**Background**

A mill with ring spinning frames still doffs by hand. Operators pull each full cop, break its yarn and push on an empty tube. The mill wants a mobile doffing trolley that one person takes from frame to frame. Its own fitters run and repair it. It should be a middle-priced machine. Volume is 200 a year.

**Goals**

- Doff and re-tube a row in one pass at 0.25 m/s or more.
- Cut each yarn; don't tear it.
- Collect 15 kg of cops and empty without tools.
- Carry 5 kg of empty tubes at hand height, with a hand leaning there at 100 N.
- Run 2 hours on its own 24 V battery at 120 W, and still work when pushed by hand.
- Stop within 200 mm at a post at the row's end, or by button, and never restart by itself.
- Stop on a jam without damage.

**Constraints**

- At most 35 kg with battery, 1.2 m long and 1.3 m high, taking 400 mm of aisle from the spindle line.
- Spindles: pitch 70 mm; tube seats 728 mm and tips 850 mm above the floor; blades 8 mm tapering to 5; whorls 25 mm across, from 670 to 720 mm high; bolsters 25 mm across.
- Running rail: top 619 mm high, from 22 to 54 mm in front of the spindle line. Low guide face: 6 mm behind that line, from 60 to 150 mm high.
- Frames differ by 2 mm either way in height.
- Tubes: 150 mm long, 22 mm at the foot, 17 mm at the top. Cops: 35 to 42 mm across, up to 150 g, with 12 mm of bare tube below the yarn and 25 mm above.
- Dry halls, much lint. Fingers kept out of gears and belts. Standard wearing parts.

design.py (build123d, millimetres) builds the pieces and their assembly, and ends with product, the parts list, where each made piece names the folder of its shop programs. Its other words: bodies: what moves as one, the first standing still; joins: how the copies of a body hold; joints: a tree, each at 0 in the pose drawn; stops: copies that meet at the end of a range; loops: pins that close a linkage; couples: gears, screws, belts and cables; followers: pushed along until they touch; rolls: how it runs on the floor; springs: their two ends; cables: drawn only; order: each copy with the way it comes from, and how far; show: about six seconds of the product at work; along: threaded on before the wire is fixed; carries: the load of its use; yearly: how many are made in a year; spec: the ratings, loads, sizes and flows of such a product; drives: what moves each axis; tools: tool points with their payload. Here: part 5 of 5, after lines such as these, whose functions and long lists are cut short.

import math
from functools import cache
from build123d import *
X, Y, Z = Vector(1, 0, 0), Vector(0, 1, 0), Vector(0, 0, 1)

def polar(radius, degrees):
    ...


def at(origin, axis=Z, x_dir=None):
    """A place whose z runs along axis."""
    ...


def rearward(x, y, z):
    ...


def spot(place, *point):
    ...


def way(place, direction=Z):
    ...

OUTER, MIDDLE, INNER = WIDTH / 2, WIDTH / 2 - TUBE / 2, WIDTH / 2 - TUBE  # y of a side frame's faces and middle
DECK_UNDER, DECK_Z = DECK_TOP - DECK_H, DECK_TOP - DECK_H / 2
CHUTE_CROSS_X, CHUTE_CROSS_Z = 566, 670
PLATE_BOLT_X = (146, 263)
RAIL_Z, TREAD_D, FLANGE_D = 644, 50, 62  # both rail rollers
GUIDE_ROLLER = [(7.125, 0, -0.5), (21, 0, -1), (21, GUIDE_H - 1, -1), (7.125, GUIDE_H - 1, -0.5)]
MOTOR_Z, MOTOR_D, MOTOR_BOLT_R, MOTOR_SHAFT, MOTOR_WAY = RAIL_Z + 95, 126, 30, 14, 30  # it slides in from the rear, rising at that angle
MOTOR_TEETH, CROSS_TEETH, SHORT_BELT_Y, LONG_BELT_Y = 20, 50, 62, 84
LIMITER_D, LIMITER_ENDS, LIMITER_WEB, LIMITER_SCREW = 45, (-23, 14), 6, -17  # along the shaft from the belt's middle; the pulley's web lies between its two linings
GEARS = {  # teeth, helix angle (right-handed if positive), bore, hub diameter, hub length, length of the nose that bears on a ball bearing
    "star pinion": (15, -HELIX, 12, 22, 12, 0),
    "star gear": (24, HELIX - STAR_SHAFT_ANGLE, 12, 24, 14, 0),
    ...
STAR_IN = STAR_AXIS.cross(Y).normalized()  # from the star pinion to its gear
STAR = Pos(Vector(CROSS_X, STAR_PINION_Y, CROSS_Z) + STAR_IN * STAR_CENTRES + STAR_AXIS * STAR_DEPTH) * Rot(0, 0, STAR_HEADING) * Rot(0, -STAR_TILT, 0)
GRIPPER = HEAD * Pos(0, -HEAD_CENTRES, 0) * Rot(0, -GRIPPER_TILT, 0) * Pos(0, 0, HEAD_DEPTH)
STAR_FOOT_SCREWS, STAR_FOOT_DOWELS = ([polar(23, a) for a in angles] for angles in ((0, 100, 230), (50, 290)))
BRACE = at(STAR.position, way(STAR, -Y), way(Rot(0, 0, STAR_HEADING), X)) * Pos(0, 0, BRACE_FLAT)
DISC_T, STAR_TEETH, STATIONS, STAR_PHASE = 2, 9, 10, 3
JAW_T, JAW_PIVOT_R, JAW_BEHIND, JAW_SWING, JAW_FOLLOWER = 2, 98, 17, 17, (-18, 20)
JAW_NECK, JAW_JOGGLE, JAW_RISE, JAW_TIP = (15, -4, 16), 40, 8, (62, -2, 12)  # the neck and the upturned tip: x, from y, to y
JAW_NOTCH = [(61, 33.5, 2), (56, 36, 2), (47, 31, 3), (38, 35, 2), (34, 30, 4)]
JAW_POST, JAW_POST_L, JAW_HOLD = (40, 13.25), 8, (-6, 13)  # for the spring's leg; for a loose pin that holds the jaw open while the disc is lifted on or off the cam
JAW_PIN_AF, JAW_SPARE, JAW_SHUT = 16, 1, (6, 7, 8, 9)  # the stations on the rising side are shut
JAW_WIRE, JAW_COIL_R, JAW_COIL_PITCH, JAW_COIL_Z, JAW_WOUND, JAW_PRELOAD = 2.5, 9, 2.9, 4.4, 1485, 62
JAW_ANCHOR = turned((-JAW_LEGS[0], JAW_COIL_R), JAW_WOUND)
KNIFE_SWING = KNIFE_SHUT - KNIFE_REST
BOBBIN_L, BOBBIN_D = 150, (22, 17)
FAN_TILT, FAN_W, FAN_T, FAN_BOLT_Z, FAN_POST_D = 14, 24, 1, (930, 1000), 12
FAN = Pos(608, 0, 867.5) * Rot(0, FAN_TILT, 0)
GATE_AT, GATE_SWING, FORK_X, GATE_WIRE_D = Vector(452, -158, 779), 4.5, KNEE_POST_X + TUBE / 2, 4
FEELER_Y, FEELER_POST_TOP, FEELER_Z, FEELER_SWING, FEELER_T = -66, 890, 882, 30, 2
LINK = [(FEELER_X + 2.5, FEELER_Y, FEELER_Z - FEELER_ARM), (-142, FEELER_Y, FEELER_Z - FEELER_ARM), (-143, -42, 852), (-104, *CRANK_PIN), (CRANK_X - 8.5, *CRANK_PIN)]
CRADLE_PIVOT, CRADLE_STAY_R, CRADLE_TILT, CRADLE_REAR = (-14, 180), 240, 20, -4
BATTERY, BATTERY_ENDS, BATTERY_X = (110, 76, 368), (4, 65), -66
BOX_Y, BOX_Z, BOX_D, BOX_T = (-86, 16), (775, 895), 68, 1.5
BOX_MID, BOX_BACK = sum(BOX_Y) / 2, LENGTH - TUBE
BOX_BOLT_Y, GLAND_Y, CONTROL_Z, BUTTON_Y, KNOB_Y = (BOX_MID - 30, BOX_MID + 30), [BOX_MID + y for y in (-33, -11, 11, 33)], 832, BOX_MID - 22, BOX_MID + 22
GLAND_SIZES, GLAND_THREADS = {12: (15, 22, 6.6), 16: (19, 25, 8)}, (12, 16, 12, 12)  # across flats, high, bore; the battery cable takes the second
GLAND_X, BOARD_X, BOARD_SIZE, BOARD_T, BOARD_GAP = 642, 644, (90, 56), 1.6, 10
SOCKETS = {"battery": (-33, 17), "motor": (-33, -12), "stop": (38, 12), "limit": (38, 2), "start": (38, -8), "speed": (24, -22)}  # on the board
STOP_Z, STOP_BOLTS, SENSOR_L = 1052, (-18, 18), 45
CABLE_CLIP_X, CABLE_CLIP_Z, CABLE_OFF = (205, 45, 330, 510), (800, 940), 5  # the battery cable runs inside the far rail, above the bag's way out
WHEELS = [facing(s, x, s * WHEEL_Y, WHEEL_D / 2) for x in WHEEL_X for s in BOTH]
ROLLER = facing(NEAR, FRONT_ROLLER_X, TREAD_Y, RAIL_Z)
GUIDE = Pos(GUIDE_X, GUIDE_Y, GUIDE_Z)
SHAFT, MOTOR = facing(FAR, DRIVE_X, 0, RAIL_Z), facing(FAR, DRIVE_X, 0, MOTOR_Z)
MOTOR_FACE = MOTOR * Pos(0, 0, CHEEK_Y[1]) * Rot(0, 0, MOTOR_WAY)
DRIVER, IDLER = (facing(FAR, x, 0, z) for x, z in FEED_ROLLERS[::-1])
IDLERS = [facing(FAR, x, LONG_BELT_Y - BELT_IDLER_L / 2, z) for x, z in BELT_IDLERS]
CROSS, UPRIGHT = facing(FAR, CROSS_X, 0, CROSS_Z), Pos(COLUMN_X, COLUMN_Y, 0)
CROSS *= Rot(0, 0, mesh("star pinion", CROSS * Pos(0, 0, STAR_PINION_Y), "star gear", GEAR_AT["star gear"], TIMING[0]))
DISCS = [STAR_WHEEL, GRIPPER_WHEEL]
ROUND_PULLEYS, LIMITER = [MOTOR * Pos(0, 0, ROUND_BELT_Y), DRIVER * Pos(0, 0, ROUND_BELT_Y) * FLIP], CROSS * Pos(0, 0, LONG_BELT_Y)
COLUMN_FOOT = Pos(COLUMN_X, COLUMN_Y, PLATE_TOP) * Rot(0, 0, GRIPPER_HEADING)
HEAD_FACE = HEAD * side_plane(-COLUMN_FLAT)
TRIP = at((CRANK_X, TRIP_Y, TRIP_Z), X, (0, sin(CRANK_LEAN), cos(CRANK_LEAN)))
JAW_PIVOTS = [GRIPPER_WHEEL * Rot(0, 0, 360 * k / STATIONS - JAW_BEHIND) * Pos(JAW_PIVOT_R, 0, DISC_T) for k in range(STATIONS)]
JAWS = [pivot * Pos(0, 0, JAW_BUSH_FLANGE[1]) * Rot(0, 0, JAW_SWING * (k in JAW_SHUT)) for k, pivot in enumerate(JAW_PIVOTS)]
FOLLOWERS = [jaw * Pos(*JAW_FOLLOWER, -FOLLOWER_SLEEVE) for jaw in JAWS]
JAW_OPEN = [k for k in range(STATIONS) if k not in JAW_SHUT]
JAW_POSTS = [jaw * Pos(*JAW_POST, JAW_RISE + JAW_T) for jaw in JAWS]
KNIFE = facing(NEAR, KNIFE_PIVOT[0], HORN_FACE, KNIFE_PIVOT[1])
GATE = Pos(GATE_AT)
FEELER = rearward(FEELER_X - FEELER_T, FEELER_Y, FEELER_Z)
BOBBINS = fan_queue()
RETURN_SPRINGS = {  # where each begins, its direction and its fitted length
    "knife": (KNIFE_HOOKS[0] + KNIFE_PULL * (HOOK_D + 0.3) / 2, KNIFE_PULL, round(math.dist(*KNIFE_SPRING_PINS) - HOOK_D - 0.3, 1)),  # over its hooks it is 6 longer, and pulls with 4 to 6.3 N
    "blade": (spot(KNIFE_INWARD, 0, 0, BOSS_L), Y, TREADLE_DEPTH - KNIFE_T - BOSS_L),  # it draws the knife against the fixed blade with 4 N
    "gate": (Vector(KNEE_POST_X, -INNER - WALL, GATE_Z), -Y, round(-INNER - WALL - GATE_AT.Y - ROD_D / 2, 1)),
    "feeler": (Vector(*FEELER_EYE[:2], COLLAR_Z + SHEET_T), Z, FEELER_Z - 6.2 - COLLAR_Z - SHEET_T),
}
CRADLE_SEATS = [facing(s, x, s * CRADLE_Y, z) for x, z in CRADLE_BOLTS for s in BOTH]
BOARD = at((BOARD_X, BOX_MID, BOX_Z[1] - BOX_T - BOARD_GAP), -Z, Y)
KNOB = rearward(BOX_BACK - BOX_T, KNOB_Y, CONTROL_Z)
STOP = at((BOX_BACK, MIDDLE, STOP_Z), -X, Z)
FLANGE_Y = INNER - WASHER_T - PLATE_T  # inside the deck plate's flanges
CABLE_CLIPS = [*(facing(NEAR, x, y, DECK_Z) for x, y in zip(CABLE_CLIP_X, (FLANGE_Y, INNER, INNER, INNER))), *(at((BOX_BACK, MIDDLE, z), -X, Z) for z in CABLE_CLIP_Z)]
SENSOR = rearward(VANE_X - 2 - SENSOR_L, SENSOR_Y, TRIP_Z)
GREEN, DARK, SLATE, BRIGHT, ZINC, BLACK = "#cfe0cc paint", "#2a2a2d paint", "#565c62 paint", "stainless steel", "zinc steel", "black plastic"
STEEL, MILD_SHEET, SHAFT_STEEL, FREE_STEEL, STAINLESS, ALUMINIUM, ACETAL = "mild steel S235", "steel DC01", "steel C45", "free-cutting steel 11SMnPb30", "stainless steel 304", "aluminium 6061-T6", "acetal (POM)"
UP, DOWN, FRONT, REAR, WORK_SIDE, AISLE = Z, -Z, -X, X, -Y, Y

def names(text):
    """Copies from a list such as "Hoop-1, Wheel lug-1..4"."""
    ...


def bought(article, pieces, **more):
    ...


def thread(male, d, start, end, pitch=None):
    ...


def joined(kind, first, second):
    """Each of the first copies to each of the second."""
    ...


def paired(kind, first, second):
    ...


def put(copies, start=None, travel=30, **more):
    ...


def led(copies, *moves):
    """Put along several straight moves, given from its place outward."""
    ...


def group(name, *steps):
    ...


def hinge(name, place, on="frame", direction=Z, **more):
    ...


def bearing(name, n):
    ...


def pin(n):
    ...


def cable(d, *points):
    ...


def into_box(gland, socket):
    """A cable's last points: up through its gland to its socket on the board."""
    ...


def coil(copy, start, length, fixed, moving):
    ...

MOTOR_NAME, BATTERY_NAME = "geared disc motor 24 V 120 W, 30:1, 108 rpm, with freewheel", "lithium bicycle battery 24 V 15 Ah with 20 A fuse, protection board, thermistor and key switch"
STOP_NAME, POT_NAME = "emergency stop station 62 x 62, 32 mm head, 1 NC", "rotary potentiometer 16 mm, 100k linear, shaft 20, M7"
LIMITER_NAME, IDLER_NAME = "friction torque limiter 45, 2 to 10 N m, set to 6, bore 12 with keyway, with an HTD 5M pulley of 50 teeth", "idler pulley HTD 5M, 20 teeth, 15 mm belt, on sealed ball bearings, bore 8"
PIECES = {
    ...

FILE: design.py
    **bought("ISO7380 M5x16", "Star foot screw, Column foot screw, Head screw"),
    **bought("ISO7380 M5x25", "Feed foot screw"),
    **bought("ISO7380 M5x30", "Fan bolt, Box bolt, Feed bolt"),
    **bought("ISO7380 M5x35", "Stripper bolt"),
    **bought("ISO7380 M6x12", "Hub screw, Tray screw, Knife bracket screw"),
    **bought("ISO7380 M6x16", "Cradle bolt"),
    **bought("ISO7380 M6x35", "Feeler pivot"),
    **bought("ISO7380 M8x40", "Idler bolt"),
    **bought("ISO7380 M5x35", "Idler bracket bolt"),
    **bought("ISO4762 M6x12", "Motor screw"),
    **bought("ISO4762 M6x30", "Deck bolt", finish="blackened steel"),
    **bought("ISO4762 M6x35", "Bracket bolt"),
    **bought("ISO4017 M8x100", "Guide bolt"),
    **bought("ISO4026 M4x5", "Set screw"),
    **bought("TAPPING 2.9x6.5", "Lid screw, Fork screw"),
    **bought("TAPPING 2.9x9.5", "Retainer screw"),
    **bought("TAPPING 4.2x9.5", "Guard screw, Hood screw, Hood plate screw"),
    **bought("ISO10511 M4", "Floor nut, Strip nut, Chute nut, Jaw nut, Follower nut, Shield nut, Knife cover nut, Blade nut, Cover nut"),
    **bought("ISO7040 M5", "Gate pivot nut, Link nut, Box nut, Feed nut, Stripper nut, Treadle nut, Star foot nut, Column foot nut, Idler bracket nut"),
    **bought("ISO7040 M6", "Bracket nut, Feeler nut, Cradle nut"),
    **bought("ISO7040 M8", "Guide nut, Stud nut, Idler nut"),
    **bought("ISO7040 M10", "Roller nut"),
    **bought("ISO4032 M4", "Post nut"),
    **bought("ISO7089 M5", "Treadle washer"),
    **bought("ISO4035 M6", "Feeler thin nut"),
    **bought("ISO7089 M6", "Knife bracket washer, Deck washer"),
    **bought("ISO7089 M6", "Bracket packing, Deck packing"),
    **bought("ISO7089 M8", "Idler washer"),
    **bought("ISO7089 M10", "Roller washer"),
    **bought("CLINCH M6", "Deck nut"),
    **bought("NYLON M6", "Cradle washer"),
    **bought("DIN137 M6", "Wave washer"),
    **bought("ISO2338 4x8", "Disc dowel"),
    **bought("ISO2338 4x12", "Dowel"),
    **bought("INSERT M8x10", "Hand nut insert"),
    **bought("GLAND M12", "Cable gland"),
    **bought("GLAND M16", "Battery gland"),
    **bought("large washer ISO7093 M6, 18 x 1.6", "Hub washer, Tray washer", material="steel", finish=ZINC),
    **bought("shaft circlip DIN 471 12 x 1, groove 11.5 x 1.1", "Circlip", material="spring steel", finish="blackened steel", flexible=True),
    **bought("slotted spring pin ISO 8752 4 x 20, heavy duty", "Spring pin", material="spring steel", finish="blackened steel"),
    **bought("slotted spring pin ISO 8752 4 x 26, heavy duty", "Feeler stop pin", material="spring steel", finish="blackened steel"),
    **bought("slotted spring pin ISO 8752 3 x 8, heavy duty", "Knife spring pin", material="spring steel", finish="blackened steel"),
    **bought("slotted spring pin ISO 8752 3 x 16, heavy duty", "Bag rod pin", material="spring steel", finish="blackened steel"),
    **bought("push-on retaining washer for a 5 mm shaft, 11.5 x 1.3", "Link retainer", material="spring steel", finish="blackened steel", flexible=True),
    **bought("self-adhesive cable clip 18 x 18, for 5 to 7 mm cable", "Cable clip", material="PA6", finish=BLACK),
    **bought("parallel key DIN6885 A 4 x 4 x 20", "Hub key, Limiter key", material=SHAFT_STEEL, finish="steel"),
    **bought("parallel key DIN6885 A 5 x 5 x 16", "Pulley key", material=SHAFT_STEEL, finish="steel"),
    **bought("slotted spring pin ISO 8752 3 x 14, heavy duty", "Bracket spring pin", material="spring steel", finish="blackened steel"),
    **bought("wrapped composite bush 8 x 10 x 12", "Knife bush", material="mild steel strip with sintered bronze and PTFE lining", finish="tin-plated steel", grams=2.54),
    **bought("shoulder screw 6 x 20, M5, ISO 7379", "Gate pivot", material="alloy steel", finish=ZINC, threads=[thread(True, 5, (0, 0, -2.4), (0, 0, -9.5))]),
    **bought("flanged plain bush 8 x 10 x 5.5, flange 15, plastic", "Jaw bush", material="filled pa6 with solid lubricant", finish="dark grey plastic", grams=0.37),
    **bought("steel spacer sleeve 4.2 x 6 x 12", "Follower sleeve", material="steel", finish=ZINC),
    **bought("steel spacer sleeve 4.2 x 6 x 8", "Jaw post", material="steel", finish=ZINC),
    **bought("aluminium round spacer M4 x 10, plain, outside 8", "Knife spacer", material="aluminium", finish="aluminium"),
    **bought("aluminium round spacer M5 x 16, plain, outside 10", "Feed spacer", material="aluminium", finish="aluminium"),

    **bought("round spacer M4 x 5, bore 4.2, outside 10, nylon", "Knife buffer", material="PA6", finish=BLACK),
    **bought("brass pillar M3 x 10, tapped through", "Standoff", material="brass", finish="brass", threads=[thread(False, 3, (0, 0, 0), (0, 0, BOARD_GAP))]),
    **bought("timing pulley HTD 5M, 20 teeth, 15 mm belt, bore 14 with keyway", "Timing pulley, Small wheel pulley", material="aluminium", finish="aluminium", threads=[thread(False, 4, (-15, 0, 0), (-7, 0, 0))]),
    **bought(LIMITER_NAME, "Large wheel pulley", material="steel", finish="steel", grams=360, threads=[thread(False, 4, (-13, 0, LIMITER_SCREW), (-6, 0, LIMITER_SCREW))]),
    **bought(IDLER_NAME, "Belt idler", material="aluminium", finish="aluminium"),
    **bought(IDLER_NAME, "Belt idler sleeve", material="steel", finish="steel"),
    **bought("round belt pulley 34 for 5 mm cord, bore 14 with keyway", "Small feed pulley", material="aluminium", finish="aluminium", threads=[thread(False, 4, (-13, 0, -7), (-7, 0, -7))]),
    **bought("round belt pulley 36 for 5 mm cord, bore 10", "Large feed pulley", material="aluminium", finish="aluminium", threads=[thread(False, 4, (-13, 0, -7), (-5, 0, -7))]),
    **bought("timing belt round-tooth 5 mm, 15 wide, endless, 290 long", "Short belt", material="rubber", finish="black rubber"),
    **bought("timing belt round-tooth 5 mm, teeth on both faces, 15 wide, endless, 1595 long", "Long belt", material="rubber", finish="black rubber"),
    **bought("round drive belt 5 mm, endless, 850 long", "Round belt", material="TPU", finish="#b08a3c plastic"),  # stretched by 6%
    **bought("elastic conveyor belt 140 wide, endless, 285 long, with 11 cleats 5 high and a guide rib 6 x 2", "Feed belt", material="TPU", finish="#b9b5a0 plastic"),
    **bought(MOTOR_NAME, "Motor case", material="aluminium", finish=DARK, grams=1900, threads=[thread(False, 6, (*polar(MOTOR_BOLT_R, a), 0), (*polar(MOTOR_BOLT_R, a), -14)) for a in range(45, 360, 90)]),
    **bought(MOTOR_NAME, "Motor cover", material="aluminium", finish="aluminium", grams=150),
    **bought(MOTOR_NAME, "Motor output", material="steel", finish="steel", grams=150),
    **bought(BATTERY_NAME, "Battery case", material="aluminium", finish="aluminium", grams=500),
    **bought(BATTERY_NAME, "Battery pack", material="ABS", finish=BLACK, grams=2700),
    **bought("inductive proximity switch M12, 10 to 30 V, 2-wire, 200 mA, range 4 mm", "Limit switch", material="brass", finish="nickel", grams=25, threads=[thread(True, 12, (0, 0, 0), (0, 0, SENSOR_L), 1)]),
    **bought("thin panel nut M12x1, hexagon 17, 4 thick, brass", "Limit switch nut", material="brass", finish="nickel", threads=[thread(False, 12, (0, 0, 0), (0, 0, 4), 1)]),
    **bought("thin panel nut M12x1.5, hexagon 15, 2.8 thick, brass", "Gland nut", material="brass", finish="nickel", threads=[thread(False, 12, (0, 0, 0), (0, 0, 2.8), 1.5)]),
    **bought("thin panel nut M16x1.5, hexagon 19, 2.8 thick, brass", "Battery gland nut", material="brass", finish="nickel", threads=[thread(False, 16, (0, 0, 0), (0, 0, 2.8), 1.5)]),
    **bought("thin panel nut M16x1, hexagon 19, 2.5 thick, brass", "Start button nut", material="brass", finish="nickel", threads=[thread(False, 16, (0, 0, 0), (0, 0, 2.5), 1)]),
    **bought("thin panel nut M7x0.75, hexagon 10, 2 thick, brass", "Potentiometer nut", material="brass", finish="nickel", threads=[thread(False, 7, (0, 0, 0), (0, 0, 2), 0.75)]),
    **bought("start push button, 16 mm hole, 1 NO, 3 A", "Start button", material=STAINLESS, finish=BRIGHT, grams=16, threads=[thread(True, 16, (0, 0, 0), (0, 0, -15), 1)]),
    **bought(POT_NAME, "Speed potentiometer", material="steel", finish=ZINC, grams=7, threads=[thread(True, 7, (0, 0, 1), (0, 0, 7), 0.75)]),
    **bought(POT_NAME, "Potentiometer shaft", material="aluminium", finish="aluminium"),
    **bought("ribbed plug for square tube 20 x 20 x 1.2", "Tube plug", material="LDPE", finish="#cfe0cc plastic"),
    **bought("push-on control knob 20 for a 6 mm shaft", "Speed knob", material="ABS", finish=BLACK),
    **bought(STOP_NAME, "Stop station", material="ABS", finish="#38383a plastic", grams=110, threads=[thread(False, 4, (x, 0, 0), (x, 0, 8)) for x in STOP_BOLTS]),
    **bought(STOP_NAME, "Stop button", material="ABS", finish="#a03a2c plastic", grams=10),
    **bought("ring spinning tube 22 x 150", "Empty tube", material="PP", finish="#7a5468 plastic", prop=True),
}

BOWS = "Side bow-1..2"
FRAME_STEPS = [  # what is laid in the jig, from where, how far, and what it is MIG welded to
    ("Front cross member-1..4, Floor cross member-1..2, Rear cross member-1", AISLE, 30, "Side bow-1"),
    ("Side bow-2", AISLE, 30, "Front cross member-1..4, Floor cross member-1..2, Rear cross member-1"),
    ("Hoop-1", DOWN, 260, BOWS),
    ("Guide stub-1", DOWN, 30, "Side bow-1"),
    ("Guide pad-1", WORK_SIDE, 30, "Guide stub-1"),
    ("Middle rail-1", WORK_SIDE, 40, "Side bow-1"),
    ("Middle post-1", WORK_SIDE, 40, "Middle rail-1"),
    ("Near deck rail-1", UP, 30, "Side bow-1, Middle post-1"),
    ("Far deck rail-1", UP, 30, "Side bow-2"),
    ("Front deck end-1, Rear deck end-1, Chute cross member-1", UP, 50, "Near deck rail-1, Far deck rail-1"),
    ("Near rear post-1, Knife post-1, Knee post-1", UP, 30, "Near deck rail-1"),
    ("Far rear post-1, Top bow-1, Rear trip lug-1", UP, 30, "Far deck rail-1"),
    ("Box cross member-1, Top cross member-1", REAR, 40, "Near rear post-1, Far rear post-1"),
    ("Knee rail-1", WORK_SIDE, 40, "Knee post-1"),
    ("Slanted post-1", WORK_SIDE, 90, "Knee rail-1, Top bow-1"),
    ("Small sleeve-1..2", DOWN, 25, "Floor cross member-1"),
    ("Small sleeve-3..4", DOWN, 25, "Floor cross member-2"),
    ("Small sleeve-5..7, Medium sleeve-1..2", WORK_SIDE, 25, "Near deck rail-1"),
    ("Medium sleeve-3..4", AISLE, 25, "Far deck rail-1"),
    ("Small sleeve-8..9", FRONT, 25, "Chute cross member-1"),
    ("Small sleeve-10..11, Small sleeve-23", REAR, 25, "Box cross member-1"),
    ("Small sleeve-12..15", REAR, 25, "Top cross member-1"),
    ("Small sleeve-16..17", REAR, 25, "Near rear post-1"),
    ("Small sleeve-18..19", REAR, 25, "Far rear post-1"),
    ("Small sleeve-20..21", FRONT, 25, "Top bow-1"),
    ("Medium sleeve-5..6, Small sleeve-22", REAR, 25, "Rear deck end-1"),
    ("Medium sleeve-7..8", REAR, 25, "Rear cross member-1"),
    ("Large sleeve-1", UP, 25, "Top bow-1"),
    ("Feeler post-1, Front trip lug-1", UP, 30, "Front deck end-1"),
    ("Feeler collar-1", UP, 120, "Feeler post-1"),
    ("Push handle-1", REAR, 60, "Near rear post-1, Far rear post-1"),
    ("Fender-1", REAR, 40, "Side bow-1"),
    ("Fender-2", REAR, 40, "Side bow-2"),
    ("Corner brace-1", DOWN, 40, "Side bow-1, Floor cross member-1"),
    ("Corner brace-2", DOWN, 40, "Side bow-2, Floor cross member-1"),
    ("Corner brace-3", DOWN, 40, "Side bow-1, Floor cross member-2"),
    ("Corner brace-4", DOWN, 40, "Side bow-2, Floor cross member-2"),
    ("Wheel lug-1, Wheel lug-3", DOWN, 30, "Side bow-1"),
    ("Wheel lug-2, Wheel lug-4", DOWN, 30, "Side bow-2"),
    ("Stub axle-1", WORK_SIDE, 30, "Wheel lug-1"),
    ("Stub axle-2", AISLE, 30, "Wheel lug-2"),
    ("Rear axle-1", WORK_SIDE, 320, "Wheel lug-3..4"),
    ("Roller lug-1", WORK_SIDE, 30, "Near deck rail-1, Side bow-1"),
    ("Ledge-1", UP, 30, "Near rear post-1"),
    ("Ledge-2", UP, 30, "Top cross member-1"),
    ("Post cap-1", UP, 30, "Knife post-1"),
    ("Knife lug-1", UP, 30, "Post cap-1"),
    ("Post cap-2", WORK_SIDE, 30, "Top bow-1"),
    ("Top tab-1", WORK_SIDE, 30, "Post cap-2"),
    ("Feed lug-1", UP, 30, "Knee rail-1"),
    ("Quadrant-1..2", FRONT, 30, "Front cross member-3"),
    ("Pivot lug-1..2", FRONT, 30, "Front cross member-1"),
    ("Near bag ledge-1..2", WORK_SIDE, 60, "Side bow-1"),
    ("Far bag ledge-1..2", WORK_SIDE, 40, "Side bow-2"),
    *((f"Bag hook-{n}", WORK_SIDE if n > 2 else AISLE, 30, ledge) for n, ledge in enumerate(names("Near bag ledge-1..2, Far bag ledge-1..2"), 1)),
]
JOINS = [
    *(join for copies, _, _, others in FRAME_STEPS for join in joined("weld", copies, others)),
    *joined("weld", "Cradle floor-1, Cradle collar-1..2, Cradle bar-1, Cradle handle-1", "Cradle side-1..2"),
    *joined("weld", "Knife boss-1", "Knife bracket-1"),
    # the stainless pieces are TIG welded
    *joined("weld", "Near chute wall-1", "Far chute wall-1"),
    *paired("weld", "Jaw hub-1..10", "Jaw-1..10"),  # from below, and dressed flush
    *joined("weld", "Gate rod-1, Gate feeler-1", "Gate hub-1"),
    *joined("weld", "Gate spring pin-1", "Gate rod-1"),
    *joined("weld", "Stripper wire-1", "Stripper foot-1"),
    *joined("weld", "Loop wire-1..2", "Loop bar-1"),
    *joined("weld", "Guard wire-1, Tipping wire-1", "Near feed plate-1"),
    *joined("weld", "Fan floor-1, Lower fan post-1, Upper fan post-1, Tip rail-1", "Fan wall-1"),
    *joined("weld", "Fan floor-1, Tip rail-1, Side rod-1, Fan wire-1", "Fan cheek-1"),
    *joined("weld", "Fan wire-1, Whisker-1", "Tip rail-1"),
    *(join for n in range(1, 5) for join in joined("press", f"Wheel bearing outer-{2 * n - 1}..{2 * n}", f"Floor wheel-{n}")),
    *joined("press", "Wheel bearing inner-1..2", "Stub axle-1"),
    *joined("press", "Wheel bearing inner-3..4", "Stub axle-2"),
    *joined("press", "Wheel bearing inner-5..8", "Rear axle-1"),
    *joined("press", "Roller bearing inner-1..2", "Roller stub-1"),
    *joined("press", "Roller bearing outer-1..2, Roller cap-1", "Front roller-1"),
    *paired("snap", "Circlip-1..9", "Stub axle-1..2, Rear axle-1, Rear axle-1, Roller stub-1, Cross shaft-1, Star shaft-1, Gripper shaft-1, Cross shaft-1"),
    *paired("press", "Drive bearing outer-1..2", "Drive housing-1..2"),
    *joined("press", "Drive bearing inner-1..2, Hub key-1, Pulley key-1", "Drive shaft-1"),
    *joined("press", "Limiter key-1", "Cross shaft-1"),
    *(join for n in range(1, STATIONS + 1) for join in joined("press", f"Jaw bush-{2 * n - 1}..{2 * n}", f"Jaw hub-{n}")),
    *joined("glue", "Drive tyre-1", "Drive hub-1"),
    *paired("press", "Shaft bearing outer-1..6", "Bearing block-1..2, Star housing-1, Star housing-1, Head housing-1, Head housing-1"),
    *paired("press", "Shaft bearing inner-1..6", "Cross shaft-1, Cross shaft-1, Star shaft-1, Star shaft-1, Gripper shaft-1, Gripper shaft-1"),
    *joined("press", "Column bearing outer-1..2", "Column-1"),
    *joined("press", "Column bearing inner-1..2", "Column shaft-1"),
    *paired("press", "Spring pin-1..10", "Star pinion-1, Star gear-1, Column pinion-1, Column gear-1, Head pinion-1, Head gear-1, Disc hub-1..2, Trip crank-1, Trip vane-1"),
    *paired("press", "Spring pin-1..10", "Cross shaft-1, Star shaft-1, Cross shaft-1, Column shaft-1, Column shaft-1, Gripper shaft-1, Star shaft-1, Gripper shaft-1, Trip shaft-1, Trip shaft-1"),
    *paired("press", "Disc dowel-1..2", "Disc hub-1..2"),
    *paired("press", "Dowel-1..12", "Bearing block-1..2, Column-1, Column-1, Star housing-1, Star housing-1, Star housing-1, Column-1, Head housing-1, Head housing-1, Column-1, Column-1"),
    *paired("press", "Hand nut insert-1..2", "Hand nut-1..2"),  # knurled, and sunk in hot
    *joined("press", "Deck nut-1..4", "Deck plate-1"),
    *paired("press", "Bag rod pin-1..4", "Bag rod-1, Bag rod-1..2, Bag rod-2"),
    *joined("clamp", "Link retainer-1", "Feeler link-1"),
    *paired("glue", "Cable clip-1..6", "Deck plate-1, Far deck rail-1, Far deck rail-1, Far deck rail-1, Far rear post-1, Far rear post-1"),
    *paired("press", "Tube plug-1..2", "Far rear post-1, Feeler post-1"),
    *paired("press", "Knife hub-1, Knife spring pin-1, Bracket spring pin-1, Knife bush-1", "Knife-1, Knife-1, Knife bracket-1, Knife boss-1"),
    *joined("press", "Feeler stop pin-1", "Feeler post-1"),
    *joined("press", "Speed knob-1", "Potentiometer shaft-1"),
    *joined("sew", "Bag sleeve-1..2, Bag end-1..2, Corner patch-1..4", "Bag-1"),
    *paired("sew", "Sleeve patch-1..4", "Bag sleeve-1, Bag sleeve-1..2, Bag sleeve-2"),
    *joined("sew", "Corner patch-5..6, Bag tape-1", "Bag end-1"),
    *joined("sew", "Corner patch-7..8", "Bag end-2"),
    *paired("rests", "Bag sleeve-1..2", "Bag rod-1..2"),
    *paired("rests", "Bag rod-1, Bag rod-1..2, Bag rod-2", "Bag hook-1..4"),
    *joined("rests", "Battery pack-1", "Cradle floor-1"),
    *joined("rests", "Empty tube-1..6", "Fan wall-1"),
    *joined("rests", "Empty tube-2..6", "Fan floor-1"),
    *joined("rests", "Empty tube-1", "Fan cheek-1"),  # it stands on the gate rod, and drops when that is drawn aside
    *paired("rests", "Empty tube-1..6", "Tip rail-1, Empty tube-1..5"),
]

BODIES = {
    "frame": [],
    **{f"wheel {n}": names(f"Floor wheel-{n}, Wheel bearing outer-{2 * n - 1}..{2 * n}, Bearing retainer-{n}, Retainer screw-{2 * n - 1}..{2 * n}") for n in range(1, 5)},
    "front roller": names("Front roller-1, Roller cap-1, Roller bearing outer-1..2"),
    "guide roller": names("Guide roller-1"),
    "motor": names("Motor output-1, Timing pulley-1, Small feed pulley-1, Small wheel pulley-1, Set screw-1, Set screw-3..4"),
    "travel": names("Drive shaft-1, Drive bearing inner-1..2, Hub key-1, Pulley key-1, Drive hub-1, Drive tyre-1, Hub washer-1, Hub screw-1, Timing pulley-2, Set screw-2"),
    "cross shaft": names("Cross shaft-1, Shaft bearing inner-1..2, Circlip-6, Circlip-9, Star pinion-1, Column pinion-1, Spring pin-1, Spring pin-3, Limiter key-1, Large wheel pulley-1, Set screw-6"),
    **{f"belt idler {n}": [f"Belt idler-{n}"] for n in (1, 2)},
    "star wheel": names("Star shaft-1, Shaft bearing inner-3..4, Circlip-7, Star gear-1, Spring pin-2, Spring pin-7, Disc hub-1, Disc dowel-1, Star disc-1, Hand nut-1, Hand nut insert-1"),
    "column shaft": names("Column shaft-1, Column bearing inner-1..2, Column gear-1, Head pinion-1, Spring pin-4..5"),
    "gripper wheel": names("Gripper shaft-1, Shaft bearing inner-5..6, Circlip-8, Head gear-1, Spring pin-6, Spring pin-8, Disc hub-2, Disc dowel-2, Gripper disc-1, Hand nut-2, Hand nut insert-2, Jaw pin-1..10, Jaw nut-1..10, Open jaw spring-1..6, Shut jaw spring-1..4"),
    **{f"jaw {n}": names(f"Jaw-{n}, Jaw hub-{n}, Jaw bush-{2 * n - 1}..{2 * n}, Follower screw-{n}, Follower sleeve-{n}, Follower bearing inner-{n}, Follower nut-{n}, Jaw post-{n}, Post screw-{n}, Post nut-{n}") for n in range(1, STATIONS + 1)},
    **{f"follower {n}": names(f"Follower bearing outer-{n}") for n in range(1, STATIONS + 1)},
    "feed driver": names("Feed driver-1, Large feed pulley-1, Set screw-5"),
    "feed idler": names("Feed idler-1"),
    "knife": names("Knife-1, Knife hub-1, Knife spring pin-1, Treadle-1, Treadle washer-1, Treadle nut-1"),
    "gate": names("Gate hub-1, Gate rod-1, Gate feeler-1, Gate spring pin-1"),
    "feeler": names("Feeler lever-1, Feeler blade-1, Blade screw-1..2, Blade nut-1..2"),
    "feeler link": names("Feeler link-1, Link retainer-1, Link nut-1..2"),
    "trip shaft": names("Trip shaft-1, Trip crank-1, Trip vane-1, Trip sleeve-1..2, Spring pin-9..10"),
    "cradle": names("Cradle side-1..2, Cradle floor-1, Cradle collar-1..2, Cradle bar-1, Cradle handle-1, Cradle cover-1, Cover screw-1..2, Cover nut-1..2, Cradle washer-1..4, Wave washer-1..4, Cradle bolt-1..4, Cradle nut-1..4, Battery pack-1, Battery case-1"),
    "speed knob": names("Potentiometer shaft-1, Speed knob-1"),
    "stop button": names("Stop button-1"),
}

JOINTS = [  # on the hinges across the trolley, a positive turn is forward travel
    *(hinge(f"wheel {n}", Pos(wheel.position), direction=-Y) for n, wheel in enumerate(WHEELS, 1)),
    hinge("front roller", ROLLER),
    hinge("guide roller", GUIDE),
    hinge("motor", MOTOR, direction=-Z),
    hinge("travel", SHAFT, direction=-Z),
    hinge("cross shaft", CROSS),
    *(hinge(f"belt idler {n}", place) for n, place in enumerate(IDLERS, 1)),
    hinge("star wheel", STAR),
    hinge("column shaft", COLUMN_FOOT, direction=-Z),
    hinge("gripper wheel", GRIPPER),
    *(hinge(f"jaw {k + 1}", pivot, "gripper wheel", range=[a - JAW_SWING * (k in JAW_SHUT) for a in (-JAW_SPARE, JAW_SWING + JAW_SPARE)]) for k, pivot in enumerate(JAW_PIVOTS)),
    *(hinge(f"follower {k + 1}", place, f"jaw {k + 1}") for k, place in enumerate(FOLLOWERS)),
    hinge("feed driver", DRIVER, direction=-Z),
    hinge("feed idler", IDLER, direction=-Z),
    hinge("knife", KNIFE, range=[0, KNIFE_SWING]),
    hinge("gate", GATE, range=[0, GATE_SWING]),
    hinge("feeler", FEELER, direction=-Z, range=[0, FEELER_SWING]),
    hinge("feeler link", rearward(*LINK[0]), "feeler"),
    hinge("trip shaft", TRIP),
    hinge("cradle", CRADLE_SEATS[0], range=[0, CRADLE_TILT], holds_by=["Wave washer-3", "Quadrant-1"]),
    hinge("speed knob", KNOB, range=[-150, 150], holds_by=["Potentiometer shaft-1", "Speed potentiometer-1"]),
    {**hinge("stop button", STOP, direction=-Z), "type": "slide", "range": [0, 4], "holds_by": ["Stop button-1", "Stop station-1"]},  # it latches when pressed, and is twisted to let go
]
JAW_SPRINGS = [*zip(names("Open jaw spring-1..6"), JAW_OPEN), *zip(names("Shut jaw spring-1..4"), JAW_SHUT)]
STAR_UP, GRIPPER_UP, BRACE_OUT, HEAD_OUT, COLUMN_IN = way(STAR), way(GRIPPER), way(BRACE), way(HEAD_FACE), -way(HEAD_FACE)

ORDER = [
    put("Side bow-1"),
    *(put(copies, start, travel) for copies, start, travel, _ in FRAME_STEPS),
    # wheels, rollers and floor
    *(step for n, side in enumerate((WORK_SIDE, AISLE) * 2, 1) for step in (put(bearing("Wheel", 2 * n - 1), side), put(bearing("Wheel", 2 * n), side), put(f"Circlip-{n}", side), put(f"Floor wheel-{n}", side),
                                                                                   put(f"Bearing retainer-{n}", DOWN, 45), put(f"Retainer screw-{2 * n - 1}..{2 * n}", -side))),
    group("front roller", put("Roller stub-1"), put(bearing("Roller", 1), WORK_SIDE), put(bearing("Roller", 2), WORK_SIDE), put("Circlip-5", WORK_SIDE), put("Front roller-1", AISLE, 70), put("Roller cap-1", WORK_SIDE)),
    put("@front roller", WORK_SIDE, 40), put("Roller washer-1", AISLE), put("Roller nut-1", AISLE),
    put("Guide bracket-1", WORK_SIDE), put("Guide screw-1..2", WORK_SIDE, 60), group("guide roller", put("Guide roller-1"), put("Guide sleeve-1", UP, 90)), put("@guide roller", WORK_SIDE, 60), put("Guide bolt-1", DOWN, 110), put("Guide nut-1", UP),
    put("Tube plug-1..2", UP), put("Floor plate-1", AISLE, 300), put("Floor screw-1..4", UP, 40), put("Floor nut-1..4", DOWN),
    # chute
    group("chute", put("Near chute wall-1"), put("Far chute wall-1", AISLE)),
    led("@chute", FRONT * 212, UP * 500),
    led("Chute screw-1..2", FRONT * 60, UP * 500), put("Chute nut-1..2", REAR), put("Rubbing strip-1", WORK_SIDE), put("Strip screw-1..3", WORK_SIDE, 40), led("Strip nut-1..3", AISLE * 40, UP * 380, FRONT * 800),
    # the gear train is built and timed on its plate
    group("cross shaft", put("Cross shaft-1"), put("Column pinion-1", WORK_SIDE, 80), pin(3), put("Bearing block-1", WORK_SIDE, 50), put(bearing("Shaft", 1), WORK_SIDE, 50), put("Circlip-6", WORK_SIDE, 40), put("Star pinion-1", WORK_SIDE), pin(1),
          put("Bearing block-2", AISLE, 80), put(bearing("Shaft", 2), AISLE, 70), put("Circlip-9", AISLE, 50), put("Limiter key-1", way(CROSS, X)), put("Large wheel pulley-1", AISLE, 50),
          put("Set screw-6", -way(CROSS, X), 20), put("Dowel-1..2", UP)),
    group("column", put("Column-1"), put(bearing("Column", 1), DOWN), put(bearing("Column", 2), UP), put("Column shaft-1", UP, 230), put("Column gear-1", DOWN, 50), pin(4), put("Head pinion-1", UP), pin(5)),
    group("star shaft", put("Star shaft-1"), put("Disc hub-1", STAR_UP, 40), pin(7), put("Disc dowel-1", STAR_UP)),
    group("star", put("Star housing-1"), put(bearing("Shaft", 3), -STAR_UP), put(bearing("Shaft", 4), STAR_UP), put("@star shaft", STAR_UP, 150), put("Circlip-7", -STAR_UP, 60), put("Star gear-1", -STAR_UP, 40), pin(2)),
    group("gripper shaft", put("Gripper shaft-1"), put("Disc hub-2", GRIPPER_UP, 40), pin(8), put("Disc dowel-2", GRIPPER_UP)),
    # a tube through the housing backs the upper bearing's inner ring while the shaft is pressed in; the lower bearing follows, pressed on both its rings with the hub on the anvil
    group("head", put("Head housing-1"), put(bearing("Shaft", 6), GRIPPER_UP), put("Jaw cam-1", GRIPPER_UP), put("Cam screw-1..3", GRIPPER_UP), put("@gripper shaft", GRIPPER_UP, 80),
          put(bearing("Shaft", 5), -GRIPPER_UP, 40), put("Circlip-8", -GRIPPER_UP, 40), put("Head gear-1", -GRIPPER_UP, 40), pin(6), put("Head plate-1", COLUMN_IN, 70), put("Dowel-9..10", COLUMN_IN), put("Head screw-1..2", COLUMN_IN)),
    group("deck", put("Deck plate-1"), put("Deck nut-1, Deck nut-3", AISLE), put("Deck nut-2, Deck nut-4", WORK_SIDE), put("Cable clip-1", WORK_SIDE), put("@cross shaft", DOWN, 80), put("Block screw-1..4", UP), put("@column", REAR, 140), put("Dowel-3..4", UP), put("Column foot screw-1..3", UP), led("Column foot nut-1, Column foot nut-3", DOWN * 8, REAR * 200), led("Column foot nut-2", DOWN * 8, AISLE * 40, DOWN * 120),
          put("@star", STAR_IN, 100), put("Dowel-5..6", STAR_UP, 20), *(led(f"Star foot screw-{n}", STAR_UP * 20, way(STAR, (3 * x, 3 * y, 0))) for n, (x, y) in enumerate(STAR_FOOT_SCREWS, 1)),
          led("Star foot nut-1..2", -STAR_UP * 8, way(STAR, Y) * 60, FRONT * 220), led("Star foot nut-3", -STAR_UP * 8, way(STAR, -X) * 220),
          put("Brace-1", BRACE_OUT, 60), put("Dowel-7..8", BRACE_OUT), put("Brace screw-1..4", BRACE_OUT), put("@head", HEAD_OUT, 130), put("Dowel-11..12", HEAD_OUT), put("Neck screw-1..2", HEAD_OUT),
          put("Head gear cap-1", HEAD_OUT, 70), put("Gear cap screw-1", HEAD_OUT), put("Head pinion cap-1", COLUMN_IN, 60), put("Pinion cap screw-1", COLUMN_IN),
          put("Pan stay-1..3", DOWN), put("Stay screw-1..3", UP), put("Gear pan-1", DOWN, 60), put("Pan screw-1..3", DOWN)),
    put("@deck", UP, 600), led("Deck packing-1, Deck packing-3", UP * 40, WORK_SIDE * 120), led("Deck packing-2, Deck packing-4", UP * 40, AISLE * 120), put("Deck washer-1, Deck washer-3", WORK_SIDE), put("Deck washer-2, Deck washer-4", AISLE), put("Deck bolt-1, Deck bolt-3", WORK_SIDE, 40), put("Deck bolt-2, Deck bolt-4", AISLE, 40),
    put("Star guard-1", UP), put("Guard screw-1..2", UP),
    # travel drive
    group("drive", put("Motor bracket-1"), put("Drive shaft-1", AISLE, 270),
          *(step for n, side in enumerate((WORK_SIDE, AISLE), 1) for step in (put(bearing("Drive", n), side, 60), put(f"Drive housing-{n}", side, 60), put(f"Housing screw-{3 * n - 2}..{3 * n}", -side))),
          put("Hub key-1, Pulley key-1", way(SHAFT, X))),
    led("Hood plate-1", REAR * 20, DOWN * 20, REAR * 140), put("Hood plate screw-1..2", REAR), put("Bracket packing-1..4", REAR), put("@drive", REAR, 160), put("Bracket bolt-1..4", REAR, 110), put("Bracket nut-1..4", FRONT, 20),
    group("drive wheel", put("Drive hub-1"), put("Drive tyre-1", AISLE, 40)), put("@drive wheel", WORK_SIDE, 50), put("Hub washer-1", WORK_SIDE), put("Hub screw-1", WORK_SIDE),
    led("Motor case-1, Motor cover-1, Motor output-1", WORK_SIDE * 5, way(MOTOR_FACE, -X) * 200),
    led("Motor screw-1..4", AISLE * 85, DOWN * 120, REAR * 150), put("Small feed pulley-1", AISLE, 70), put("Timing pulley-1..2", AISLE, 50), put("Small wheel pulley-1", AISLE), put("Set screw-1..4", -way(MOTOR, X), 20),
    # star disc, gripper disc and jaws
    *(group(f"hand nut {n}", put(f"Hand nut-{n}"), put(f"Hand nut insert-{n}", -way(disc))) for n, disc in enumerate(DISCS, 1)),
    put("Star disc-1", STAR_UP), put("@hand nut 1", STAR_UP),
    group("jaws", put("Gripper disc-1"), *(group(f"jaw {n}", put(f"Jaw-{n}"), put(f"Jaw hub-{n}", GRIPPER_UP), put(f"Jaw bush-{2 * n - 1}", -GRIPPER_UP), put(f"Jaw bush-{2 * n}", GRIPPER_UP),
                                                 put(f"Jaw post-{n}", GRIPPER_UP), put(f"Post screw-{n}", GRIPPER_UP), put(f"Post nut-{n}", -GRIPPER_UP)) for n in range(1, STATIONS + 1)),
          *(put(f"@jaw {n}", GRIPPER_UP) for n in range(1, STATIONS + 1)), put("Open jaw spring-1..6, Shut jaw spring-1..4", GRIPPER_UP), put("Jaw pin-1..10", GRIPPER_UP, 40), put("Jaw nut-1..10", -GRIPPER_UP),
          put("Follower screw-1..10", GRIPPER_UP, 40), put("Follower sleeve-1..10", -GRIPPER_UP, 40), *(put(bearing("Follower", n), -GRIPPER_UP) for n in range(1, STATIONS + 1)), put("Follower nut-1..10", -GRIPPER_UP)),
    put("@jaws", GRIPPER_UP, 200), put("@hand nut 2", GRIPPER_UP),
    group("stripper", put("Stripper wire-1"), put("Stripper foot-1", REAR)), put("@stripper", FRONT, 40), put("Stripper bolt-1..2", FRONT, 40), put("Stripper nut-1..2", REAR),
    # knife and gate
    group("knife", put("Knife-1"), put("Knife hub-1", WORK_SIDE), put("Knife spring pin-1", WORK_SIDE)),
    group("gate", put("Gate hub-1"), put("Gate rod-1", REAR), put("Gate feeler-1", REAR), put("Gate spring pin-1", AISLE)),
    group("knife unit", put("Knife bracket-1"), put("Knife boss-1", AISLE), put("Knife bush-1", AISLE), put("Bracket spring pin-1", WORK_SIDE), put("Horn plate-1", WORK_SIDE, 70), put("Yarn blade-1", WORK_SIDE), put("@knife", WORK_SIDE, 70), put("Knife shield-1", AISLE), put("Knife buffer-1", WORK_SIDE),
          put("Shield screw-1, Buffer screw-1", WORK_SIDE), put("Shield nut-1..2", AISLE), put("@gate", WORK_SIDE, 60), put("Gate pivot-1", UP, 40), put("Gate pivot nut-1", DOWN),
          put("Knife spacer-1..3", WORK_SIDE), put("Knife spring-1", WORK_SIDE), put("Knife cover-1", WORK_SIDE), put("Knife cover screw-1..3", WORK_SIDE), put("Knife cover nut-1..3", AISLE)),
    put("Gate spring-1", WORK_SIDE, 40), put("@knife unit", WORK_SIDE, 200), put("Knife bracket washer-1..2", WORK_SIDE), put("Knife bracket screw-1..2", WORK_SIDE),
    led("Blade spring-1", AISLE * 24, REAR * 60, UP * 450), led("Treadle-1", AISLE * 14, REAR * 60 + DOWN * 10, DOWN * 420, AISLE * 320), *(led(copy, AISLE * 24, REAR * 60, UP * 450) for copy in names("Treadle washer-1, Treadle nut-1")),
    led("Gate fork-1", WORK_SIDE * 5, DOWN * 40), put("Fork screw-1..2", REAR),
    # controls
    group("control box", put("Control box-1"), put("Cable gland-1..3, Battery gland-1", DOWN), put("Gland nut-1..3, Battery gland nut-1", UP, 12), put("Start button-1", REAR), put("Start button nut-1", FRONT), put("Speed potentiometer-1, Potentiometer shaft-1", FRONT),
          put("Potentiometer nut-1", REAR), put("Speed knob-1", REAR), put("Standoff-1..4", DOWN), put("Standoff screw-1..4", UP), led("Control board-1", DOWN * 5, FRONT * 80), put("Board screw-1..4", DOWN)),
    put("@control box", FRONT, 30), led("Box bolt-1..2", FRONT * 52, AISLE * 260), put("Box nut-1..2", REAR, 12), led("Control lid-1", FRONT * 18, AISLE * 260), put("Lid screw-1..2", WORK_SIDE), put("Lid screw-3..4", AISLE),
    put("Stop station-1, Stop button-1", AISLE, 80), put("Stop station screw-1..2", REAR), put("Cable clip-2..4", WORK_SIDE, 15), put("Cable clip-5..6", FRONT),
    # tube feed and trays
    group("fan", put("Fan wall-1"), put("Lower fan post-1, Upper fan post-1", REAR), *(put(copy, way(FAN, -X), 40) for copy in names("Fan floor-1, Fan cheek-1, Tip rail-1, Side rod-1, Fan wire-1, Whisker-1"))),
    led("@fan", UP * 15 + FRONT * 2, AISLE * 20, UP * 300), put("Fan bolt-1..2", REAR, 40),
    *(put(copy, way(FAN * Rot(lean - 1.2, -0.5, 0)), 250) for copy, (_, _, lean) in zip(names("Empty tube-1..5"), BOBBINS)),
    put("Empty tube-6", way(FAN * Rot(BOBBINS[-1][2] - 1.2, -1.2, 0)), 250, turn={"at": list(spot(FAN, -FAN_W / 2, *BOBBINS[-1][:2])), "axis": list(way(FAN * Rot(BOBBINS[-1][2], 0, 0), Y)), "angle": -2}),
    group("loop", put("Loop bar-1"), put("Loop wire-1..2", UP)),
    group("far plate", put("Far feed plate-1"), put("Feed bearing-2, Feed bearing-4", AISLE), put("Feed bearing screw-3..4, Feed bearing screw-7..8", AISLE)),
    group("feed", put("Near feed plate-1"), put("Guard wire-1", WORK_SIDE), put("Tipping wire-1", WORK_SIDE), put("Feed bearing-1, Feed bearing-3", WORK_SIDE), put("Feed bearing screw-1..2, Feed bearing screw-5..6", WORK_SIDE),
          put("Feed driver-1, Feed idler-1", AISLE), put("Feed belt-1", in_place="wound"), put("@loop", AISLE, 220), put("@far plate", AISLE, 100), put("Loop bar screw-1", WORK_SIDE), put("Loop bar screw-2", AISLE), put("Large feed pulley-1", AISLE), put("Set screw-5", -way(ROUND_PULLEYS[1], X))),
    put("@feed", UP, 250), put("Feed bolt-1..4", REAR, 40), led("Feed nut-1..4", FRONT * 12, UP * 100), put("Feed spacer-1", FRONT, 20), put("Feed foot screw-1", WORK_SIDE),
    group("idlers", put("Idler bracket-1"), *(put(f"Belt idler sleeve-{n}, Belt idler-{n}", WORK_SIDE) for n in (1, 2)), put("Idler washer-1..2", AISLE), put("Idler bolt-1..2", AISLE, 50), put("Idler nut-1..2", WORK_SIDE)),
    led("@idlers", UP * 170, REAR * 250), put("Idler bracket bolt-1", REAR, 150), led("Idler bracket bolt-2", REAR * 45, UP * 60, REAR * 150), put("Idler bracket nut-1..2", FRONT, 20),
    *(put(belt, in_place="wound") for belt in names("Round belt-1, Short belt-1, Long belt-1")),
    led("Pulley hood-1", UP * 240, REAR * 250), put("Hood screw-1..2", REAR), put("Nip guard-1", UP, 40), put("Nip guard screw-1..2", UP),
    put("Lower tray-1", UP, 80), put("Tray stud-1..4", UP, 60), led("Stud nut-1..2", DOWN * 45, FRONT * 520), led("Stud nut-3..4", DOWN * 55, REAR * 220), put("Upper tray-1", UP), put("Tray washer-1..4", UP), put("Tray screw-1..4", UP),
    # front feeler and its switch
    put("Limit switch-1", FRONT, 50), put("Limit switch nut-1", FRONT, 45), put("Limit switch nut-2", REAR),
    put("Trip shaft-1", FRONT, 730), put("Trip sleeve-2", REAR), put("Trip vane-1", REAR), pin(10), put("Trip sleeve-1", FRONT),
    group("feeler", put("Feeler lever-1"), put("Feeler blade-1", FRONT), put("Blade screw-1..2", FRONT), put("Blade nut-1..2", REAR), put("Feeler pivot-1", FRONT, 40), put("Feeler thin nut-1", REAR, 40),
          put("Feeler link-1", FRONT), put("Link retainer-1", REAR), put("Link nut-2", FRONT)),
    put("Feeler stop pin-1", FRONT), put("@feeler", FRONT, 40), put("Feeler nut-1", REAR), put("Feeler spring-1", WORK_SIDE),
    put("Trip crank-1", FRONT), pin(9), put("Link nut-1", FRONT),
    # battery cradle
    group("cradle", put("Cradle side-1"), put("Cradle floor-1, Cradle collar-1..2, Cradle bar-1, Cradle handle-1", AISLE), put("Cradle side-2", AISLE), put("Battery case-1, Battery pack-1", UP, 400)),
    put("@cradle", FRONT, 150), put("Cradle washer-1..4", FRONT, 130), put("Wave washer-1, Wave washer-3", WORK_SIDE), put("Wave washer-2, Wave washer-4", AISLE),
    put("Cradle bolt-1, Cradle bolt-3", WORK_SIDE), put("Cradle bolt-2, Cradle bolt-4", AISLE),
    led("Cradle nut-1, Cradle nut-3", AISLE * 15, FRONT * 150), led("Cradle nut-2, Cradle nut-4", WORK_SIDE * 15, FRONT * 150), put("Cradle cover-1", FRONT), put("Cover screw-1..2", FRONT), put("Cover nut-1..2", REAR),
    # the bag goes in last, as it does after every doff
    group("bag", put("Bag-1"), put("Bag end-1", FRONT), put("Bag end-2", REAR), put("Corner patch-1..2", WORK_SIDE), put("Corner patch-3..4", AISLE), put("Corner patch-5..6", FRONT), put("Corner patch-7..8", REAR), put("Bag tape-1", FRONT),
          put("Bag sleeve-1..2", UP), put("Sleeve patch-1..4", UP, 50), put("Bag rod-1..2", FRONT, 680), put("Bag rod pin-1..4", UP)),
    led("@bag", UP * 2.2, AISLE * 8.4, DOWN * 64, AISLE * 340),
]
GLANDS = [Vector(GLAND_X, y, BOX_Z[0] - GLAND_SIZES[size][1]) for y, size in zip(GLAND_Y, GLAND_THREADS)]
PLUGS = {name: spot(BOARD, x, y, BOARD_T) for name, (x, y) in SOCKETS.items()}
BATTERY_RUN = sorted([*((clip.position.X, clip.position.Y - CABLE_OFF) for clip in CABLE_CLIPS[:4]), *((x, FLANGE_Y - 9) for x in (95, *PLATE_BOLT_X))])  # through the clips, and round the deck nuts
SHOW_STEP = 360 * CROSS_TEETH / MOTOR_TEETH * GEARS["star gear"][0] / GEARS["star pinion"][0] / STAR_TEETH / 2

product = {
    "name": "Mobile doffing trolley",
    "yearly": 200,
    "pieces": PIECES,
    "bodies": BODIES,
    "joins": JOINS,
    "joints": JOINTS,
    "stops": [
        {"joint": "knife", "at": 0, "between": ["Knife-1", "Knife spacer-2"]},
        {"joint": "knife", "at": KNIFE_SWING, "between": ["Knife-1", "Knife buffer-1"]},
        *({"joint": "gate", "at": a, "between": ["Gate rod-1", "Gate fork-1"]} for a in (0, GATE_SWING)),
        *({"joint": "feeler", "at": a, "between": ["Feeler lever-1", "Feeler stop pin-1"]} for a in (0, FEELER_SWING)),
        *({"joint": "cradle", "at": a, "between": ["Cradle bolt-3", "Quadrant-1"]} for a in (0, CRADLE_TILT)),
    ],
    "loops": [{"between": ["feeler link", "trip shaft"], "at": list(LINK[-1]), "axis": list(X)}],
    "couples": [
        {"follows": "travel", "drive": "motor", "between": ["Timing pulley-2", "Timing pulley-1"], "belt": "Short belt-1"},
        {"follows": "cross shaft", "drive": "motor", "between": ["Large wheel pulley-1", "Small wheel pulley-1"], "belt": "Long belt-1", "crossed": True},
        *({"follows": f"belt idler {n}", "drive": "cross shaft", "between": [f"Belt idler-{n}", "Large wheel pulley-1"], "belt": "Long belt-1"} for n in (1, 2)),
        {"follows": "feed driver", "drive": "motor", "between": ["Large feed pulley-1", "Small feed pulley-1"], "belt": "Round belt-1"},
        {"follows": "feed idler", "drive": "feed driver", "between": ["Feed idler-1", "Feed driver-1"], "belt": "Feed belt-1"},
        *({"follows": follows, "drive": drive, "ratio": GEARS[f"{stage} pinion"][0] / GEARS[f"{stage} gear"][0], "between": [f"{stage.title()} gear-1", f"{stage.title()} pinion-1"]}
          for stage, follows, drive in (("star", "star wheel", "cross shaft"), ("column", "column shaft", "cross shaft"), ("head", "gripper wheel", "column shaft"))),
    ],
    "followers": [{"joint": f"jaw {n}", "between": [f"Follower bearing outer-{n}", "Jaw cam-1"], "toward": 1} for n in range(1, STATIONS + 1)],

    "springs": [
        *({"copy": copy, "from": ["gripper wheel", list(spot(JAW_PIVOTS[k], *JAW_ANCHOR, -DISC_T / 2))], "to": [f"jaw {k + 1}", list(spot(JAW_POSTS[k], 0, JAW_COIL_R - JAW_POST[1], JAW_POST_L - 2.7))]} for copy, k in JAW_SPRINGS),
        *(coil(f"{name.title()} spring-1", at(start, heading), length, "frame", name.replace("blade", "knife")) for name, (start, heading, length) in RETURN_SPRINGS.items()),
    ],
    # at work it hangs on the frame's rail by its three rollers, and the floor wheels only carry it between frames
    "rolls": {"along": list(-X), "wheels": [[f"wheel {n}", f"Floor wheel-{n}"] for n in range(1, 5)]},
    "drives": [{"joint": "motor", "by": ["Motor case-1", "Motor output-1"], "rated": 8, "peak": 16, "speed": 648, "brake": False}],
    "tools": [{"on": "Jaw-9", "at": list(spot(JAWS[8], JAW_NOTCH[2][0], JAW_NOTCH[2][1] + BOBBIN_D[1] / 2, JAW_RISE)), "payload_kg": 0.15}],
    # Rails: 24 V from the battery through the fuse F1 (15 A) and the relay K1, with C1 ahead of the relay; 12 V, 25 mA from U1 for the timer U2, the comparators U3 and the current amplifier U4.
    # The motor (1.2 ohm, 5 A rated, 20 A stalled) takes about 1.2 A at work. The shunt R12, R13 lies in its lead, inside the freewheel loop, and U4 gives 0.3 V for each of its amperes at any duty.
    # U3 ends each pulse at 10 A, and drops K1 when the mean over a second passes 1.7 A, which is a jam: a slipping torque limiter adds 1.5 A, and a blocked trolley trips at about 85 N on the tyre.
    # Cable 1, 2 x 1.5 mm2: battery to J1.  Cable 2, 2 x 1.5 mm2: J2 to the motor, pulsed by the MOSFET Q1, with the freewheel diode D1.
    # Cable 3, 2 x 0.5 mm2: J3 to the stop button.  Cable 4, 2 x 0.5 mm2: J4 to the limit switch.  Both lie in series with K1's coil and with U1, so either opens the relay and also shuts Q1.
    # Cable 5: the start button (J5) pulls K1 in through D6, which bars a reversed battery; K1 then holds itself through D2.  Cable 6, 3 cores: the potentiometer (J6) sets the pulse width. There is no brake, encoder or fan.
    "cables": [
        cable(7, ("cradle", (-24, -BATTERY[1] / 2, 486), (0.3, -1, 0.2)), ("frame", (-6, -104, 560), (0, -0.3, 1)), ("frame", (-5, -100, 604), (0.1, 0.3, 1)), ("frame", (8, -55, 630), AISLE), ("frame", (6, 75, 668), (0, 1, 0.2)),
              *(("frame", (x, y, DECK_Z), REAR) for x, y in BATTERY_RUN), ("frame", (CHUTE_CROSS_X, 110, 685), (1, -0.2, 0)), ("frame", (608, 70, 672), (0.2, -1, 0)), ("frame", (618, -10, 704), (0.2, -1, 0.3)), *into_box(1, "battery")),
        cable(6, ("frame", (690, -52, 714), FRONT), ("frame", (664, -60, 716), FRONT), *into_box(0, "motor")),
        cable(5, ("frame", (BOX_BACK - CABLE_OFF, MIDDLE, STOP_Z - 31), DOWN), ("frame", (BOX_BACK - CABLE_OFF, MIDDLE, 725), DOWN), ("frame", (664, 84, 686), WORK_SIDE), ("frame", (660, 10, 702), WORK_SIDE), *into_box(2, "stop")),
        cable(5, ("frame", SENSOR.position, FRONT), ("frame", (500, 146, 714), (0, 1, -0.6)), ("frame", (520, 160, 702), REAR), ("frame", (590, 152, 700), REAR), ("frame", (622, 120, 696), (0.3, -1, -0.3)), ("frame", (630, 84, 682), WORK_SIDE), ("frame", (640, 30, 700), WORK_SIDE), *into_box(3, "limit")),
        cable(3, ("frame", (BOX_BACK - 20, BUTTON_Y, CONTROL_Z), FRONT), ("frame", (650, BOX_MID, 845), AISLE), ("frame", PLUGS["start"], UP)),
        cable(3, ("frame", spot(KNOB, 0, 0, -8.5), FRONT), ("frame", (640, KNOB_Y + 4, CONTROL_Z + 2), FRONT), ("frame", PLUGS["speed"], UP)),
    ],
    "order": ORDER,
    "show": [
        {"move": {"cradle": CRADLE_TILT}, "seconds": 0.5},
        {"move": {"cradle": 0, "speed knob": 90}, "seconds": 0.5},
        *({"move": {"motor": SHOW_STEP * n, "front roller": SHOW_STEP * n, "guide roller": SHOW_STEP * n * TREAD_D / 2 / GUIDE_ROLLER[1][0], "roll": math.radians(SHOW_STEP * n) * TREAD_D / 2,
                    "knife": KNIFE_SWING * (n % 2), "gate": 0.7 * GATE_SWING * (n % 2)}, "seconds": 0.25, "steady": True} for n in range(1, 2 * STAR_TEETH + 1)),
        {"move": {"feeler": FEELER_SWING}, "seconds": 0.6},
    ],
    "carries": [{"on": ["Bag rod-1", "Bag rod-2"], "newtons": 150}],
    "spec": {"grams": 35000, "volts": 24, "watts": 120, "run_hours": 2},
}
